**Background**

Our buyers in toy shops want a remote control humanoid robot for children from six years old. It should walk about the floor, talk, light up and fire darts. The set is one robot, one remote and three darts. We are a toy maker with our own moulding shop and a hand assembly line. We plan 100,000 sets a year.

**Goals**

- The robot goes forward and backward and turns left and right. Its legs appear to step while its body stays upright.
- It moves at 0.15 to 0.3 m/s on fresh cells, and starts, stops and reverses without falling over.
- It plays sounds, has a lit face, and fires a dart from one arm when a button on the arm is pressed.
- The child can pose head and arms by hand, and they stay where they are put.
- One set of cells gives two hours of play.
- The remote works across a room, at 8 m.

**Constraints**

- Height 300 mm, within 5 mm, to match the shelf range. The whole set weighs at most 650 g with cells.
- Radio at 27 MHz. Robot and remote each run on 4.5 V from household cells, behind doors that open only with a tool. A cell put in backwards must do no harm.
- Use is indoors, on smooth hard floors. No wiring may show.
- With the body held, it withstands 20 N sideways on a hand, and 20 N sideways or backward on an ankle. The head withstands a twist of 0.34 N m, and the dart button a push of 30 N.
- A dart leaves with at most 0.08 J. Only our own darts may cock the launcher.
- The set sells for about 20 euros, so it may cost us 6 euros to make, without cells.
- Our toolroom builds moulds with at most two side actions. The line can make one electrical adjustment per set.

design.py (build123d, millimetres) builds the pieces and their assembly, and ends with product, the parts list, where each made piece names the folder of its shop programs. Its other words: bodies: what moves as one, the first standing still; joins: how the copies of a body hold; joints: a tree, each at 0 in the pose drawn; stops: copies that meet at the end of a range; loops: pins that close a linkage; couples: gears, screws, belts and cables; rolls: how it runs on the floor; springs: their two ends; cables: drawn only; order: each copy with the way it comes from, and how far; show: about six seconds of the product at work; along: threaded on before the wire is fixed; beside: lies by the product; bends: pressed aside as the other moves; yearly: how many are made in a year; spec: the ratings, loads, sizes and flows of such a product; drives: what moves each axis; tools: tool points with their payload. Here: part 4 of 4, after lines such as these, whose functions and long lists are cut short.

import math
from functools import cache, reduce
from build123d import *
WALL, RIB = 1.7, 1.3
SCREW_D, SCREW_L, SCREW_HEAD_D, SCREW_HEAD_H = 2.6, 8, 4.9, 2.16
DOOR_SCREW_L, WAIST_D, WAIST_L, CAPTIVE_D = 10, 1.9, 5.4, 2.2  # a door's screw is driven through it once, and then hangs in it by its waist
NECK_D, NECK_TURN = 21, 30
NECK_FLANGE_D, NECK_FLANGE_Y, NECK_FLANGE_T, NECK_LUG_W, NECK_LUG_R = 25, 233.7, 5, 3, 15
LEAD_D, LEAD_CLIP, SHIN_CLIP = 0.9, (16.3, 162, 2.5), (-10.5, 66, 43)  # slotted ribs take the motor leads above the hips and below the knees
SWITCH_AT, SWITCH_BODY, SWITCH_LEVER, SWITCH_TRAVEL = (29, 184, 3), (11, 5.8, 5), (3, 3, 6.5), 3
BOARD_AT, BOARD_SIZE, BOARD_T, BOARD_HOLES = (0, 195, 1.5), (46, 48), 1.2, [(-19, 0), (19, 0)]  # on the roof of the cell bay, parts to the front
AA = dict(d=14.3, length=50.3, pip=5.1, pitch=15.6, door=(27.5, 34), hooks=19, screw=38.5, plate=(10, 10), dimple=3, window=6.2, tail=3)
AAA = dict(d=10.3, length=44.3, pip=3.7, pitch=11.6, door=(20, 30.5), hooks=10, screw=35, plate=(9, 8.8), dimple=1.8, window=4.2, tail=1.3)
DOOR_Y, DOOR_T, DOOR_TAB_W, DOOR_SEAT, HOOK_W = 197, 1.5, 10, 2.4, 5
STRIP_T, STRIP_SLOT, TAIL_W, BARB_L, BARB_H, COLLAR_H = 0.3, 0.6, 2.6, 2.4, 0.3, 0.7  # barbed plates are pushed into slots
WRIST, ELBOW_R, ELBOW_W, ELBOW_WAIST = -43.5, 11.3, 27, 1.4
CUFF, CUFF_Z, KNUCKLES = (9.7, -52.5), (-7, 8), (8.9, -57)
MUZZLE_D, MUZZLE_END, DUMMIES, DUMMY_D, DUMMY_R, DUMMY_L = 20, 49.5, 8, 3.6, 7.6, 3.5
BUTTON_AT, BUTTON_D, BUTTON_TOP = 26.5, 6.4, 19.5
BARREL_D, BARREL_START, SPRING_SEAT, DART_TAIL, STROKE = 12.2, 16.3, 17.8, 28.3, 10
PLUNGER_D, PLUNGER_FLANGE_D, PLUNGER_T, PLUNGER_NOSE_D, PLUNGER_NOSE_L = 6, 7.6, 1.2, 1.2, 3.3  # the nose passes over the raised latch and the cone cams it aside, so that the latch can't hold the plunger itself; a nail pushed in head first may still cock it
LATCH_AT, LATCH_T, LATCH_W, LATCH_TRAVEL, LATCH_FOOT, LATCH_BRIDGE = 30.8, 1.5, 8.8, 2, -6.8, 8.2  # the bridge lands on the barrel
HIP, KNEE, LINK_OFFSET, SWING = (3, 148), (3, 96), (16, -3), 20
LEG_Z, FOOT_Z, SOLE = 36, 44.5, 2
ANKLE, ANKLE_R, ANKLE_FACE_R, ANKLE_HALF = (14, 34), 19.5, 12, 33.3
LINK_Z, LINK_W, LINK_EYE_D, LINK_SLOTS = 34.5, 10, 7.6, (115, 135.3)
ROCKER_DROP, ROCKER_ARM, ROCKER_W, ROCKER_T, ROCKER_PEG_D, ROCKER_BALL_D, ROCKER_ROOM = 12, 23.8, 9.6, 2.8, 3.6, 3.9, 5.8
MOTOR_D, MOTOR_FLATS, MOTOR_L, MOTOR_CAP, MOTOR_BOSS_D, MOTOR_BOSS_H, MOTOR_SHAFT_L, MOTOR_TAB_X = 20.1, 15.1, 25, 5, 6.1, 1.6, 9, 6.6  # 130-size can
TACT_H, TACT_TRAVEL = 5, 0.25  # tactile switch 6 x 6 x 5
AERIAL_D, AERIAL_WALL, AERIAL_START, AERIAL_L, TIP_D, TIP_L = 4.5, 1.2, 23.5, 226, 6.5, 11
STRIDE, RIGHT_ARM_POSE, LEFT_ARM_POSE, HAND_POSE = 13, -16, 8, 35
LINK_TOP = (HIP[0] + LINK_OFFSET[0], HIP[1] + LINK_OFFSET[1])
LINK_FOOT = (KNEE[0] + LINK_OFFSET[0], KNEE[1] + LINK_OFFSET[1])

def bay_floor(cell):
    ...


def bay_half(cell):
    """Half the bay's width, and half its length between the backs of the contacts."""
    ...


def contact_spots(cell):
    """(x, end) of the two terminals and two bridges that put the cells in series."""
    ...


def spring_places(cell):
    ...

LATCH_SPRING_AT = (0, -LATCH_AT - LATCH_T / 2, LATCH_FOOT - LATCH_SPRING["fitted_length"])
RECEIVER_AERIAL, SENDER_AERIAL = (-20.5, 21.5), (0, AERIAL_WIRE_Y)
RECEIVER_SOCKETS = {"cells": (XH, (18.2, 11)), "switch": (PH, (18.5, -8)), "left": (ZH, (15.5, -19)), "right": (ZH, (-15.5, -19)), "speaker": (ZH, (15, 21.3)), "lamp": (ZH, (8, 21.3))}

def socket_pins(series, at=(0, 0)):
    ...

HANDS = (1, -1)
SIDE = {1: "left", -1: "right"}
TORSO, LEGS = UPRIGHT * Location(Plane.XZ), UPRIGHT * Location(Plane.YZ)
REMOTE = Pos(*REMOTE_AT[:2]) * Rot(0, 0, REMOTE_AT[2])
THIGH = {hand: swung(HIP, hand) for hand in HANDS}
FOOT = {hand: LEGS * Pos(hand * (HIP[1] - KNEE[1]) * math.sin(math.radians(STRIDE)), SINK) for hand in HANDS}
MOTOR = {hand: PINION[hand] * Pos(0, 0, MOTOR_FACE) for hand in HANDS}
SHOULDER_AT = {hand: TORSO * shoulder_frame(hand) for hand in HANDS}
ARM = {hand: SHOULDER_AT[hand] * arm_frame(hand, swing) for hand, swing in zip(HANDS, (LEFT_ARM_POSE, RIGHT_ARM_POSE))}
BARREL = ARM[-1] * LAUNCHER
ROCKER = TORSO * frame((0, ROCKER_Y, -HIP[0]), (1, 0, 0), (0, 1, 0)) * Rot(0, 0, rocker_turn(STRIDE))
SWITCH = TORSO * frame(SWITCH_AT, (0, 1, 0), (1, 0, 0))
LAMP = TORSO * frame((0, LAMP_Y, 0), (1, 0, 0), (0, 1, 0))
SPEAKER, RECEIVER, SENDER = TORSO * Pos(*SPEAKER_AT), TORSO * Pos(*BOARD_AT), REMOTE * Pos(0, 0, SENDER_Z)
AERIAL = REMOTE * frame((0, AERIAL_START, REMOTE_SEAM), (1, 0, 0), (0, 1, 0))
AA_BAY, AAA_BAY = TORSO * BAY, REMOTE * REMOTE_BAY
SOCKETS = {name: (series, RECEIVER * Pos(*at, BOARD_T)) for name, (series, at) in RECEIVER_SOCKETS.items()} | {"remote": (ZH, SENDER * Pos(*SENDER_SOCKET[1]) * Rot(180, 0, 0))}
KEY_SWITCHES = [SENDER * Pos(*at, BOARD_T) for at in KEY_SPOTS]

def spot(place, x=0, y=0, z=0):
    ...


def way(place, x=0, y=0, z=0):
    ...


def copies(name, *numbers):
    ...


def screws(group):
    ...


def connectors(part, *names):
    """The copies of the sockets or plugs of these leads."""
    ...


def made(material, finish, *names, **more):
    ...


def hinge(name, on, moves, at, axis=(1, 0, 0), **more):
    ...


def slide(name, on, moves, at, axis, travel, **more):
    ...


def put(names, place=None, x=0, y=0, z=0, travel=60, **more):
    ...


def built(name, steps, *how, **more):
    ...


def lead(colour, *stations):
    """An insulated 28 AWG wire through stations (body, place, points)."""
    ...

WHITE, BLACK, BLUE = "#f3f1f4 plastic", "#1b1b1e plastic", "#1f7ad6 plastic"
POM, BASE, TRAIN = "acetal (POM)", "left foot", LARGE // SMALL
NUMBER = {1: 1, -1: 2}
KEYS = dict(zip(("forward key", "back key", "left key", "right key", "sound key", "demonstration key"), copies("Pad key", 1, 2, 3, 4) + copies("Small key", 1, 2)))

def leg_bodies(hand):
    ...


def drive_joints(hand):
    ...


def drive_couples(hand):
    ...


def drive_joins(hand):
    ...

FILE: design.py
def leg_steps(hand):
    side, k, name = SIDE[hand], NUMBER[hand], SIDE[hand].capitalize()
    left, right, inside = (LEGS, 0, 0, 1), (LEGS, 0, 0, -1), (LEGS, 0, 0, -hand)
    drive = [put(f"Gear case lid-{k}"), put(copies("Gear shaft", 2 * k - 1, 2 * k), *left), put(f"Crown gear-{k}", *left)]
    drive += built(f"{side} motor", [put([f"Motor-{k}", f"Motor shaft-{k}"]), put(f"Pinion-{k}", LEGS, 1), put(f"Motor capacitor-{k}", LEGS, -1)], *left) + [put(f"Compound gear-{k}", *left)]
    drive += built(f"{side} axle", [put(f"Axle-{k}"), put(f"Output gear-{k}", *left)], *left)
    drive += [put(f"Gear case-{k}", *left), put(screws(f"{side} gear case"), *right), put(f"Idler axle-{k}", *left)]
    for n, outside in ((2 * k - 1, left), (2 * k, right)):
        drive += built(f"wheel {n}", [put(f"Wheel-{n}"), put(f"Tyre-{n}", *outside)], *outside) + [put(f"Idler-{n}", *outside)]
    shells = [f"Lead sleeve-{k + 2}", f"Knee pin-{k}", f"{name} thigh outer-1", f"Link-{k}", f"{name} thigh inner-1", screws(f"{side} thigh"), f"{name} shin inner-1", screws(f"{side} shin")]
    steps = [put(f"{name} shin outer-1"), *built(f"{side} drive", drive, *inside), *[put(shell, *inside) for shell in shells]]
    return built(f"{side} leg", steps, LEGS, 0, 0, hand)


def arm_steps(hand):
    side, name, front = SIDE[hand], SIDE[hand].capitalize(), (ARM[hand], 0, 0, 1)
    barrel = [put("Barrel-1"), put("Latch-1", *front), *[put(part, BARREL, 0, 0, -1) for part in ("Plunger-1", "Launch spring-1", "Barrel cap-1")]]
    wrist = built("claw", [put("Hand-1"), put("O-ring-1", ARM[1], 0, 1)], *front) if hand > 0 else [put("Latch spring-1", *front), *built("launcher", barrel, *front)]
    steps = [put(f"{name} arm rear-1"), *wrist, put(f"Shoulder pivot-{NUMBER[hand]}", *front), put(f"{name} arm front-1", *front), put(screws(f"{side} arm"), ARM[hand], 0, 0, -1)]
    return built(f"{side} arm", steps, TORSO, 0, 0, 1, travel=90)


def cell_steps(size, cell, bay, door):
    """The cells go in, and the door is hooked in, swung shut and screwed."""
    swing = {"at": spot(bay, 0, cell["door"][1], DOOR_T), "axis": way(bay, 1), "angle": DOOR_SWING}
    return [put(copies(f"{size} cell", 1, 2, 3), bay, 0, 0, -1), put(f"{door.capitalize()}-1", bay * Rot(DOOR_SWING, 0, 0), 0, -1, travel=20, turn=swing), put(f"Door screw-{BAY_NUMBER[size]}", bay, 0, 0, -1)]


def contacts(size):
    return [f"{size} terminal-1", f"{size} minus terminal-1", *copies(f"{size} bridge", 1, 2)]


def sprung(size):
    """Each cell's spring, and the contact on whose collar it is crimped."""
    first = 3 * BAY_NUMBER[size] - 2
    return list(zip(copies("Cell spring", first, first + 1, first + 2), (f"{size} bridge-2", f"{size} bridge-1", f"{size} minus terminal-1")))


def contact_steps(size, cell, bay):
    steps = [put(f"{size} terminal-1", bay, 0, 0, -1)]
    for (spring, plate), place in zip(sprung(size), spring_places(cell)):
        steps += built(f"{plate[:-2]} with {spring.lower().replace('-', ' ')}", [put(plate), put(spring, bay * place, 0, 0, 1)], bay, 0, 0, -1)
    return steps


BAY_NUMBER = {"AA": 1, "AAA": 2}
DOOR_SWING = 20
FRONT, BEHIND, ABOVE, BELOW = (TORSO, 0, 0, 1), (TORSO, 0, 0, -1), (REMOTE, 0, 0, 1), (REMOTE, 0, 0, -1)
HELMET_STEPS = [put("Helmet front-1"), put("Visor-1", *BEHIND), put("Helmet rear-1", *BEHIND), put(screws("helmet"), *BEHIND), put("Crest-1", TORSO, 0, 1)]
CHEST_STEPS = [put("Torso front-1"), put("Chest panel-1", *FRONT), put("Speaker-1", *BEHIND), put(["Power switch-1", "Power switch lever-1"], *BEHIND)]
RECEIVER_STEPS = [put("Receiver board-1"), put(connectors("socket", *RECEIVER_SOCKETS), *FRONT)]
# Every lead is plugged in from the front while the torso is open; the coil is tuned then, with the chest lying beside it on its long leads.
ROBOT_STEPS = [
    put("Torso rear-1"), *contact_steps("AA", AA, AA_BAY), *built("receiver", RECEIVER_STEPS, *FRONT), put(screws("receiver"), *FRONT),
    put(copies("Detent leaf", 1, 2, 3), *FRONT), put("Rocker-1", *FRONT), put("Link pin-1", TORSO, 1, travel=90),
    *leg_steps(1), *leg_steps(-1), put("Hip pin-1", TORSO, -1, travel=90), put("Left pad-1", TORSO, 1), put("Right pad-1", TORSO, -1), put(copies("Lead sleeve", 1, 2), *FRONT),
    {"group": "helmet", "steps": HELMET_STEPS}, put(["@helmet", "LED-1"], *FRONT), *arm_steps(1), *arm_steps(-1),
    put(connectors("plug", *RECEIVER_SOCKETS), *FRONT), *built("chest", CHEST_STEPS, *FRONT), put(screws("torso"), *BEHIND),
    *cell_steps("AA", AA, AA_BAY, "battery door"), put("Dart-1", BARREL, 0, 0, 1, travel=30, aside={"Latch-1": [-LATCH_TRAVEL * v for v in way(ARM[-1], 0, 0, 1)]}),
]
SENDER_STEPS = [put("Sender board-1"), *[put([f"Key switch-{k}", f"Key switch button-{k}"], *ABOVE) for k in range(1, 7)], put("Aerial wire-1", *BELOW), put(connectors("socket", "remote"), *BELOW), put(connectors("plug", "remote"), *BELOW)]
REMOTE_STEPS = [
    put("Remote bottom-1"), *contact_steps("AAA", AAA, AAA_BAY), *built("sender", [*SENDER_STEPS, put("Aerial sleeve-1", AERIAL, 0, 0, 1, travel=AERIAL_L), put("Aerial tip-1", AERIAL, 0, 0, 1)], *ABOVE), put(screws("sender"), *ABOVE),
    *built("keypad", [put("Remote top-1"), put(list(KEYS.values()), *BELOW)], *ABOVE), put(screws("remote"), *BELOW), *cell_steps("AAA", AAA, AAA_BAY, "remote door"),
]


def from_plug(name, k):
    """A lead leaves the back of its plug."""
    series, place = SOCKETS[name]
    return "torso" if name in RECEIVER_SOCKETS else BASE, place, [(*socket_pins(series)[k], series["mated"] + rise) for rise in (0, 2.5)]


def to_plug(name, k):
    owner, place, points = from_plug(name, k)
    return owner, place, points[::-1]


def terminal_tail(cell, pole):
    x, end = contact_spots(cell)[pole][0]
    return x, end * (bay_half(cell)[1] - STRIP_T / 2), bay_floor(cell) + RIB + cell["tail"] - 0.4


def beside(points, k):
    """The way of one lead of a pair."""
    return [(x + LEAD_D * (k - 0.5), y, z + LEAD_D * (k - 0.5)) for x, y, z in points]


def motor_lead(hand, k):
    side, d = SIDE[hand], LEAD_D * (k - 0.5)
    x, y, z = LEAD_CLIP
    pelvis = [(hand * x + d, y + 10, 10.5)] + [(hand * x, y + rise, z + d) for rise in (7, 5, 1, -1.5)] + [(hand * x, 150, 3.5 + d), (hand * 19, 145, 3.5 + d)]
    thigh = [(-4.5, 144.5 + d, hand * 24), (-4.5, 141, hand * (30 + d)), (-6, 128, hand * (35 + d)), (-3, 112, hand * (LEG_Z + d)), (-7.5, 96, hand * (LEG_Z + d)), (-7, 88, hand * (LEG_Z + d))]
    x, y, z = SHIN_CLIP
    shin = [(-5, 80, hand * (LEG_Z + 1 + d)), *[(x, y - drop, hand * (z + d)) for drop in (-4, -1, 6, 18)], (-20, 37, hand * (FOOT_Z + d)), (-33, 33.5, hand * (FOOT_Z + d))]
    tab = MOTOR_TAB_X * (1 - 2 * k)
    return lead(("red", "black")[k], from_plug(side, k), ("torso", TORSO, pelvis), (f"{side} thigh", THIGH[hand], thigh), (f"{side} foot", FOOT[hand], shin), (f"{side} foot", MOTOR[hand], [(tab, 0, -MOTOR_L - 8), (tab, 0, -MOTOR_L - 2.5)]))


product = {
    "name": "Remote control humanoid toy robot",
    "yearly": 100000,
    "pieces": {
        **made("ABS", WHITE, "Helmet front", "Helmet rear", "Torso front", "Torso rear", "Battery door", "Left arm front", "Left arm rear", "Right arm front", "Right arm rear"),
        **made("ABS", WHITE, "Left thigh outer", "Left thigh inner", "Right thigh outer", "Right thigh inner", "Left shin outer", "Left shin inner", "Right shin outer", "Right shin inner"),
        **made("ABS", WHITE, "Remote top", "Remote bottom", "Remote door", "Small key"),
        **made("ABS", BLACK, "Hand", "Barrel", "Barrel cap", "Left pad", "Right pad"),
        **made("ABS", BLUE, "Crest", "Pad key"),
        **made("ABS", "#939ca3 plastic", "Chest panel"),
        **made("PC", "#15161c plastic", "Visor"),
        **made(POM, BLACK, "Link", "Latch"),
        **made(POM, WHITE, "Shoulder pivot", "Rocker", "Plunger", "Gear case", "Gear case lid", "Pinion", "Compound gear"),
        **made(POM, WHITE, "Detent leaf", flexible=True),
        **made("PA6-GF30", WHITE, "Link pin"),
        **made("PA6", WHITE, "Crown gear", "Output gear"),
        **made("PP", BLACK, "Dart", "Wheel", "Idler"),
        **made("TPE", "black rubber", "Tyre"),
        **made("PVC", WHITE, "Aerial sleeve"),
        **made("PVC", BLUE, "Aerial tip"),
        **made("bolt steel 23MnB4", "zinc steel", "Hip pin"),
        **made("cold-heading steel C10C", "zinc steel", "Axle", "Idler axle"),
        **made("brass C260", "brass", "Aerial wire"),
        **made("steel DC01", "nickel", "AA terminal", "AA minus terminal", "AA bridge", "AAA terminal", "AAA minus terminal", "AAA bridge"),
        **made("spring steel", "nickel", "Cell spring"),
        **made("spring steel", "steel", "Launch spring", "Latch spring"),
        **made("FR4", "green plastic", "Receiver board", "Sender board"),
        "Screw": {"bought": "TAPPING 2.6x8"},
        "Door screw": {"bought": "captive pan-head tapping screw 2.6 x 10, blunt, waisted to 1.9", "material": "steel", "finish": "zinc steel", "grams": 0.55, "threads": [{"male": True, "d": SCREW_D, "pitch": -1.17, "from": [0, 0, -WAIST_L], "to": [0, 0, -DOOR_SCREW_L]}]},
        "Gear shaft": {"bought": "ISO2338 2x16"},
        "Knee pin": {"bought": "ISO2338 3x28"},
        "Motor capacitor": {"bought": "ceramic disc capacitor 100 nF 50 V", "material": "ceramic", "finish": "#c8803c plastic", "grams": 0.15},
        "XH socket": {"bought": "JST XH board connector B2B-XH-A, 2 way, 3 A", "material": "PA6", "finish": WHITE, "grams": 0.25},
        "XH plug": {"bought": "JST XH plug connector XHP-2 with crimp terminals, 3 A", "material": "PA6", "finish": WHITE, "grams": 0.28},
        "PH socket": {"bought": "JST PH board connector B2B-PH-K, 2 way, 2 A", "material": "PA6", "finish": WHITE, "grams": 0.13},
        "PH plug": {"bought": "JST PH plug connector PHR-2 with crimp terminals, 2 A", "material": "PA6", "finish": WHITE, "grams": 0.15},
        "ZH socket": {"bought": "JST ZH board connector B2B-ZR, 2 way, 1 A", "material": "PA6", "finish": WHITE, "grams": 0.06},
        "ZH plug": {"bought": "JST ZH plug connector ZHR-2 with crimp terminals, 1 A", "material": "PA6", "finish": WHITE, "grams": 0.06},
        "Lead sleeve": {"bought": "heat-shrink sleeve 3.2 x 5, shrunk on a pair of leads", "material": "PVC", "finish": BLACK, "grams": 0.02},
        "O-ring": {"bought": "ORING 5x1.5"},
        "AA cell": {"bought": "CELL AA", "grams": 23},
        "AAA cell": {"bought": "CELL AAA", "grams": 11.5},
        "LED": {"bought": "LED 5", "finish": BLUE},
        "Motor": {"bought": "small brushed DC motor 130, 6 V, 12500 rpm, knurled shaft", "material": "steel", "finish": "zinc steel", "grams": 16.6},
        "Motor shaft": {"bought": "small brushed DC motor 130, 6 V, 12500 rpm, knurled shaft", "material": "steel", "finish": "steel", "grams": 0.27},
        "Speaker": {"bought": "mylar toy speaker 28 mm, 8 ohm, 0.5 W", "material": "steel", "finish": BLACK, "grams": 5.4},
        "Power switch": {"bought": "slide switch SPDT 11 x 5.8, 3 mm travel, 2 A", "material": "steel", "finish": "zinc steel", "grams": 0.8},
        "Power switch lever": {"bought": "slide switch SPDT 11 x 5.8, 3 mm travel, 2 A", "material": "PA6", "finish": BLACK, "grams": 0.1},
        "Key switch": {"bought": "tactile switch 6 x 6 x 5, surface mount, 1.6 N", "material": "PA6", "finish": BLACK, "grams": 0.25},
        "Key switch button": {"bought": "tactile switch 6 x 6 x 5, surface mount, 1.6 N", "material": "PA6", "finish": BLACK, "grams": 0.034},
    },
    # The left foot is the base, so that both soles stay on the floor through the stride.
    "bodies": {
        **leg_bodies(1),
        "torso": ["Torso rear-1", "Torso front-1", "Chest panel-1", "Battery door-1", "Receiver board-1", "Speaker-1", "LED-1", "Power switch-1", "Link pin-1", *copies("Lead sleeve", 1, 2), *contacts("AA"), *copies("AA cell", 1, 2, 3), *copies("Detent leaf", 1, 2, 3), *screws("torso"), *screws("receiver"), "Door screw-1", *copies("Cell spring", 1, 2, 3), *connectors("socket", *RECEIVER_SOCKETS), *connectors("plug", *RECEIVER_SOCKETS)],
        **leg_bodies(-1),
        "rocker": ["Rocker-1"],
        "head": ["Helmet front-1", "Helmet rear-1", "Visor-1", "Crest-1", *screws("helmet")],
        "left arm": ["Left arm front-1", "Left arm rear-1", "Shoulder pivot-1", *screws("left arm")],
        "hand": ["Hand-1", "O-ring-1"],
        "right arm": ["Right arm front-1", "Right arm rear-1", "Barrel-1", "Barrel cap-1", "Shoulder pivot-2", "Launch spring-1", "Latch spring-1", *screws("right arm")],
        "latch": ["Latch-1"],
        "plunger": ["Plunger-1"],
        "dart": ["Dart-1"],
        "switch lever": ["Power switch lever-1"],
        **{name: [cap, f"Key switch button-{k}"] for k, (name, cap) in enumerate(KEYS.items(), 1)},
    },
    "joins": [
        *drive_joins(1), *drive_joins(-1),
        ["Hip pin-1", "Left thigh outer-1", "press"], ["Link pin-1", "Torso rear-1", "press"], ["Barrel cap-1", "Barrel-1", "glue"],
        *[[f"{trim}-1", f"{shell}-1", "glue"] for trim, shell in (("Visor", "Helmet front"), ("Crest", "Helmet front"), ("Chest panel", "Torso front"), ("Speaker", "Torso front"), ("Left pad", "Left thigh outer"), ("Right pad", "Right thigh outer"))],
        *[[part, "Sender board-1", "solder"] for part in ("Aerial wire-1", *copies("Key switch", *range(1, 7)))],
        ["Aerial sleeve-1", "Remote bottom-1", "glue"], ["Aerial tip-1", "Aerial sleeve-1", "glue"],
        *[[contact, shell, "press"] for size, shell in (("AA", "Torso rear-1"), ("AAA", "Remote bottom-1")) for contact in contacts(size)],
        *[[*pair, "crimp"] for size in BAY_NUMBER for pair in sprung(size)],
        *[[*connectors("socket", name), "Receiver board-1" if name in RECEIVER_SOCKETS else "Sender board-1", "solder"] for name in SOCKETS],
        *[[*connectors("plug", name), *connectors("socket", name), "press"] for name in SOCKETS],
    ],
    "joints": [
        hinge("left knee", "left foot", "left thigh", spot(FOOT[1], *KNEE, LEG_Z), range=[-STRIDE - SWING, SWING - STRIDE], holds_by="load"),  # the two foot drives, each running faster in turn, make and hold the stride
        hinge("left hip", "left thigh", "torso", spot(LEGS, *HIP, LEG_Z)),
        hinge("rocker", "torso", "rocker", spot(ROCKER), (0, 0, 1)),
        hinge("right hip", "torso", "right thigh", spot(LEGS, *HIP, -LEG_Z)),
        hinge("right knee", "right thigh", "right foot", spot(FOOT[-1], *KNEE, -LEG_Z)),
        *[hinge(f"{SIDE[hand]} link", "torso", f"{SIDE[hand]} link", spot(LEGS, *LINK_TOP, hand * LINK_Z)) for hand in HANDS],
        *drive_joints(1), *drive_joints(-1),
        hinge("neck", "torso", "head", spot(TORSO, 0, NECK_FLANGE_Y), (0, 0, 1), range=[-NECK_TURN, NECK_TURN], holds_by=["Detent leaf-3", "Helmet rear-1"]),
        *[hinge(f"{SIDE[hand]} shoulder", "torso", f"{SIDE[hand]} arm", spot(SHOULDER_AT[hand]), way(SHOULDER_AT[hand], 1), holds_by=[f"Detent leaf-{k}", f"Shoulder pivot-{k}"]) for hand, k in NUMBER.items()],
        hinge("wrist", "left arm", "hand", spot(ARM[1], 0, WRIST), way(ARM[1], 0, 1), holds_by=["O-ring-1", "Left arm front-1"]),
        slide("release button", "right arm", "latch", spot(ARM[-1], 0, -BUTTON_AT), way(ARM[-1], 0, 0, -1), LATCH_TRAVEL),
        slide("plunger", "right arm", "plunger", spot(BARREL, 0, 0, DART_TAIL), way(BARREL, 0, 0, 1), STROKE, after={"release button": LATCH_TRAVEL}),
        slide("dart", "plunger", "dart", spot(BARREL, 0, 0, DART_TAIL), way(BARREL, 0, 0, 1), 40, after={"release button": LATCH_TRAVEL, "plunger": STROKE}, comes_out=True, holds_by=["Latch-1", "Dart-1"]),
        slide("power switch", "torso", "switch lever", spot(SWITCH), way(SWITCH, 1), SWITCH_TRAVEL, holds_by=["Power switch-1", "Power switch lever-1"]),
        *[slide(name, BASE, name, spot(place), [0, 0, -1], TACT_TRAVEL, holds_by=[f"Key switch-{k}", f"Key switch button-{k}"]) for k, (name, place) in enumerate(zip(KEYS, KEY_SWITCHES), 1)],  # in the remote; each cap only rests on its switch's button
    ],
    "loops": [
        *[{"between": [f"{SIDE[hand]} link", f"{SIDE[hand]} foot"], "at": spot(FOOT[hand], *LINK_FOOT, hand * LINK_Z), "axis": [1, 0, 0]} for hand in HANDS],
        *[{"between": [f"{SIDE[hand]} thigh", "rocker"], "type": "slot", "at": spot(ROCKER, hand * ROCKER_ARM), "axis": [1, 0, 0], "along": way(THIGH[hand], 0, ROCKER_ARM, hand * ROCKER_DROP)} for hand in HANDS],
    ],
    "couples": [*drive_couples(1), *drive_couples(-1)],
    "stops": [
        *[{"joint": "neck", "at": end, "between": ["Helmet rear-1", "Torso rear-1"]} for end in (-NECK_TURN, NECK_TURN)],
        {"joint": "left knee", "at": SWING - STRIDE, "between": ["Left thigh outer-1", "Left shin outer-1"]},
        {"joint": "left knee", "at": -STRIDE - SWING, "between": ["Right thigh outer-1", "Right shin outer-1"]},
        {"joint": "release button", "at": LATCH_TRAVEL, "between": ["Latch-1", "Barrel-1"]},
        {"joint": "plunger", "at": STROKE, "between": ["Plunger-1", "Barrel-1"]},
    ],
    "bends": [["Detent leaf-1", "Shoulder pivot-1"], ["Detent leaf-2", "Shoulder pivot-2"], ["Detent leaf-3", "Helmet front-1"], ["Detent leaf-3", "Helmet rear-1"]],
    "springs": [
        {"copy": "Launch spring-1", "from": ["right arm", spot(BARREL, 0, 0, SPRING_SEAT)], "to": ["plunger", spot(BARREL, 0, 0, DART_TAIL - PLUNGER_NOSE_L)]},
        {"copy": "Latch spring-1", "from": ["right arm", spot(ARM[-1], *LATCH_SPRING_AT)], "to": ["latch", spot(ARM[-1], *LATCH_SPRING_AT[:2], LATCH_FOOT)]},
    ],
    "rolls": {"along": [0, -1, 0], "wheels": [[f"{SIDE[hand]} {joint}", f"{part}-{2 * k - 1}"] for hand, k in NUMBER.items() for joint, part in (("wheels", "Tyre"), ("idlers", "Idler"))]},
    # On 4.5 V the motor runs free at 9400 rpm. It gives 0.8 mN m on the 0.25 A that its fuse holds, and 2.1 when stalled until that trips; 64 to 1 at 70 per cent.
    # On a level floor that is 0.17 m/s. The controller ramps each start and stop over 0.25 s: 0.7 m/s2, a third of what would tip the robot. While it steps, the slower foot keeps rolling at 0.14 m/s.
    "drives": [{"joint": f"{SIDE[hand]} wheels", "by": [f"Motor-{k}", f"Motor shaft-{k}"], "rated": 0.035, "peak": 0.095, "speed": 800} for hand, k in NUMBER.items()],
    "tools": [{"on": "Barrel-1", "at": spot(BARREL, 0, 0, MUZZLE_END), "payload_kg": 0.0012}],
    "beside": ["Remote bottom-1", "Dart-2", "Dart-3"],

    # Robot, 4.5 V from three AA cells, 1.5 A at most: terminals to the cells' plug, guard MOSFET and resettable fuse on the receiver board, then the power switch on its own plug (the stop: it cuts both drives).
    #   Left and right motor, 0.15 A each and 0.55 A stalled: a resettable fuse and an interlocked bridge each, a choke in each lead, a plug, two leads through pelvis, thigh and knee, and a capacitor on the tabs. No brakes, encoders or sensors.
    #   Speaker, 0.15 A: sound chip and transistor, a plug, two leads. Blue LED, 11 mA: resistor on the board, a plug, two leads. Speaker and switch are in the chest, and have a service loop.
    #   3.3 V, 15 mA, from a regulator on the board: receiver, decoder and controller. Aerial: one wire up through the neck and round the inside of the helmet, away from the motor leads; its end is free.
    # Remote, 4.5 V from three AAA cells, 25 mA while a key is down: two leads from the terminals to a plug under the sender board, then diode and fuse.
    "cables": [
        *[motor_lead(hand, k) for hand in HANDS for k in (0, 1)],
        lead("red", ("torso", AA_BAY, [terminal_tail(AA, "plus"), (*terminal_tail(AA, "plus")[:2], 25)]), ("torso", TORSO, [(18, 223, 8), (19.5, 216, 14.5), (17.8, 209, 17)]), to_plug("cells", 0)),
        lead("black", ("torso", AA_BAY, [terminal_tail(AA, "minus")]), ("torso", TORSO, [(-14, 171, -1.5), (0, 185, -2.5), (14, 202, -2.5), (23, 204, -2), (25.5, 205, 4), (25, 206, 13), (22.3, 206, 16.8)]), to_plug("cells", 1)),
        *[lead("red", ("torso", SWITCH, [(3 * k, 0, -2.5), (3 * k, 1.5, -4.6), (3 * k, 6, -5)]), ("torso", TORSO, beside([(23.5, 180, 14), (21, 169, 15), (8, 165, 16), (-12, 166, 16), (-17, 172, 17), (-11, 177, 18), (6, 178, 18), (15, 183, 16.5)], k)), to_plug("switch", k)) for k in (0, 1)],
        *[lead("yellow", from_plug("speaker", k), ("torso", TORSO, beside([(13.5, 212, 13.5), (11, 200, 14), (10, 176, 14), (5, 171, 13.5), (-2, 171, 13.5), (-7, 177, 13.5), (-5, 192, 13.5)], k)), ("torso", SPEAKER, [(3 * k - 1.5, -12, -8), (3 * k - 1.5, -9, -6), (3 * k - 1.5, -9, -3.9)])) for k in (0, 1)],
        *[lead(("black", "blue")[k], from_plug("lamp", k), ("torso", TORSO, beside([(5, 217, 13), (1, 219, 10), (0, 222, 3)], k)), ("torso", LAMP, [(2.5 * k - 1.25, 0, -6.5), (2.5 * k - 1.25, 0, -3.5)])) for k in (0, 1)],
        lead("white", ("torso", RECEIVER, [(*RECEIVER_AERIAL, BOARD_T), (*RECEIVER_AERIAL, 5)]), ("torso", TORSO, [(-16, 222, 8), (-9, 227, 4), (-7.5, 232, 1), (-7.5, 246, 0), (-11, 254, -2), (-17, 265, -4), (-13, 277, -6), (0, 280, -8), (13, 277, -6), (17, 265, -4), (12, 257, -9), (0, 256, -15), (-10, 262, -14), (-8, 272, -15), (6, 272, -16)])),
        lead("red", (BASE, AAA_BAY, [terminal_tail(AAA, "plus")]), (BASE, REMOTE, [(-28.5, 9.6, 14), (-30.5, 7, 10), (-31, -2, 7), (-36, -4, 6), (-42, -1, 5), (-42, 4, 4.5)]), to_plug("remote", 0)),
        lead("black", (BASE, AAA_BAY, [terminal_tail(AAA, "minus")]), (BASE, REMOTE, [(28.5, -13, 14), (30, -8, 11), (29.5, 4, 9), (29.5, 14, 8), (24, 20, 6), (-24, 20, 6), (-34, 15, 5), (-39, 9.5, 4.5)]), to_plug("remote", 1)),
    ],
    "order": [*ROBOT_STEPS, *built("remote", REMOTE_STEPS, *ABOVE), put(copies("Dart", 2, 3), *ABOVE)],
    "show": [
        {"move": {"power switch": SWITCH_TRAVEL, "forward key": TACT_TRAVEL}, "light": True, "seconds": 0.3},
        {"move": {"roll": 50, "left knee": -2 * STRIDE, "neck": 20, "left shoulder": -30}, "seconds": 0.8},
        {"move": {"roll": 100, "left knee": 0, "neck": -20, "left shoulder": 0}, "seconds": 0.8},
        {"move": {"forward key": 0, "back key": TACT_TRAVEL}, "seconds": 0.2},
        {"move": {"roll": 50, "left knee": -STRIDE, "neck": 0}, "seconds": 0.9},
        {"move": {"back key": 0, "right shoulder": -60, "left shoulder": -30}, "seconds": 1.1},
        {"move": {"wrist": -60}, "seconds": 0.6},
        {"move": {"release button": LATCH_TRAVEL}, "seconds": 0.5},
        {"move": {"plunger": STROKE}, "seconds": 0.2},
        {"move": {"dart": 40}, "seconds": 0.6},
    ],
    # The loads are a child's: 20 N across a limb while the other hand holds the torso, and the toy standard's twist of 0.34 N m.
    "spec": {
        "size": [None, None, 300], "grams": 625, "volts": 4.5,
        "loads": [
            {"on": "Hand-1", "newtons": 20, "way": [1, 0, 0], "at": spot(ARM[1], 0, CUFF[1])},
            {"on": "Right shin outer-1", "newtons": 20, "way": [-1, 0, 0], "at": spot(FOOT[-1], *ANKLE, -FOOT_Z)},
            {"on": "Right shin outer-1", "newtons": 20, "way": [0, 1, 0], "at": spot(FOOT[-1], *ANKLE, -FOOT_Z)},
            {"joint": "neck", "newton_metres": 0.34},
            {"joint": "release button", "newtons": 30},
        ],
    },
}
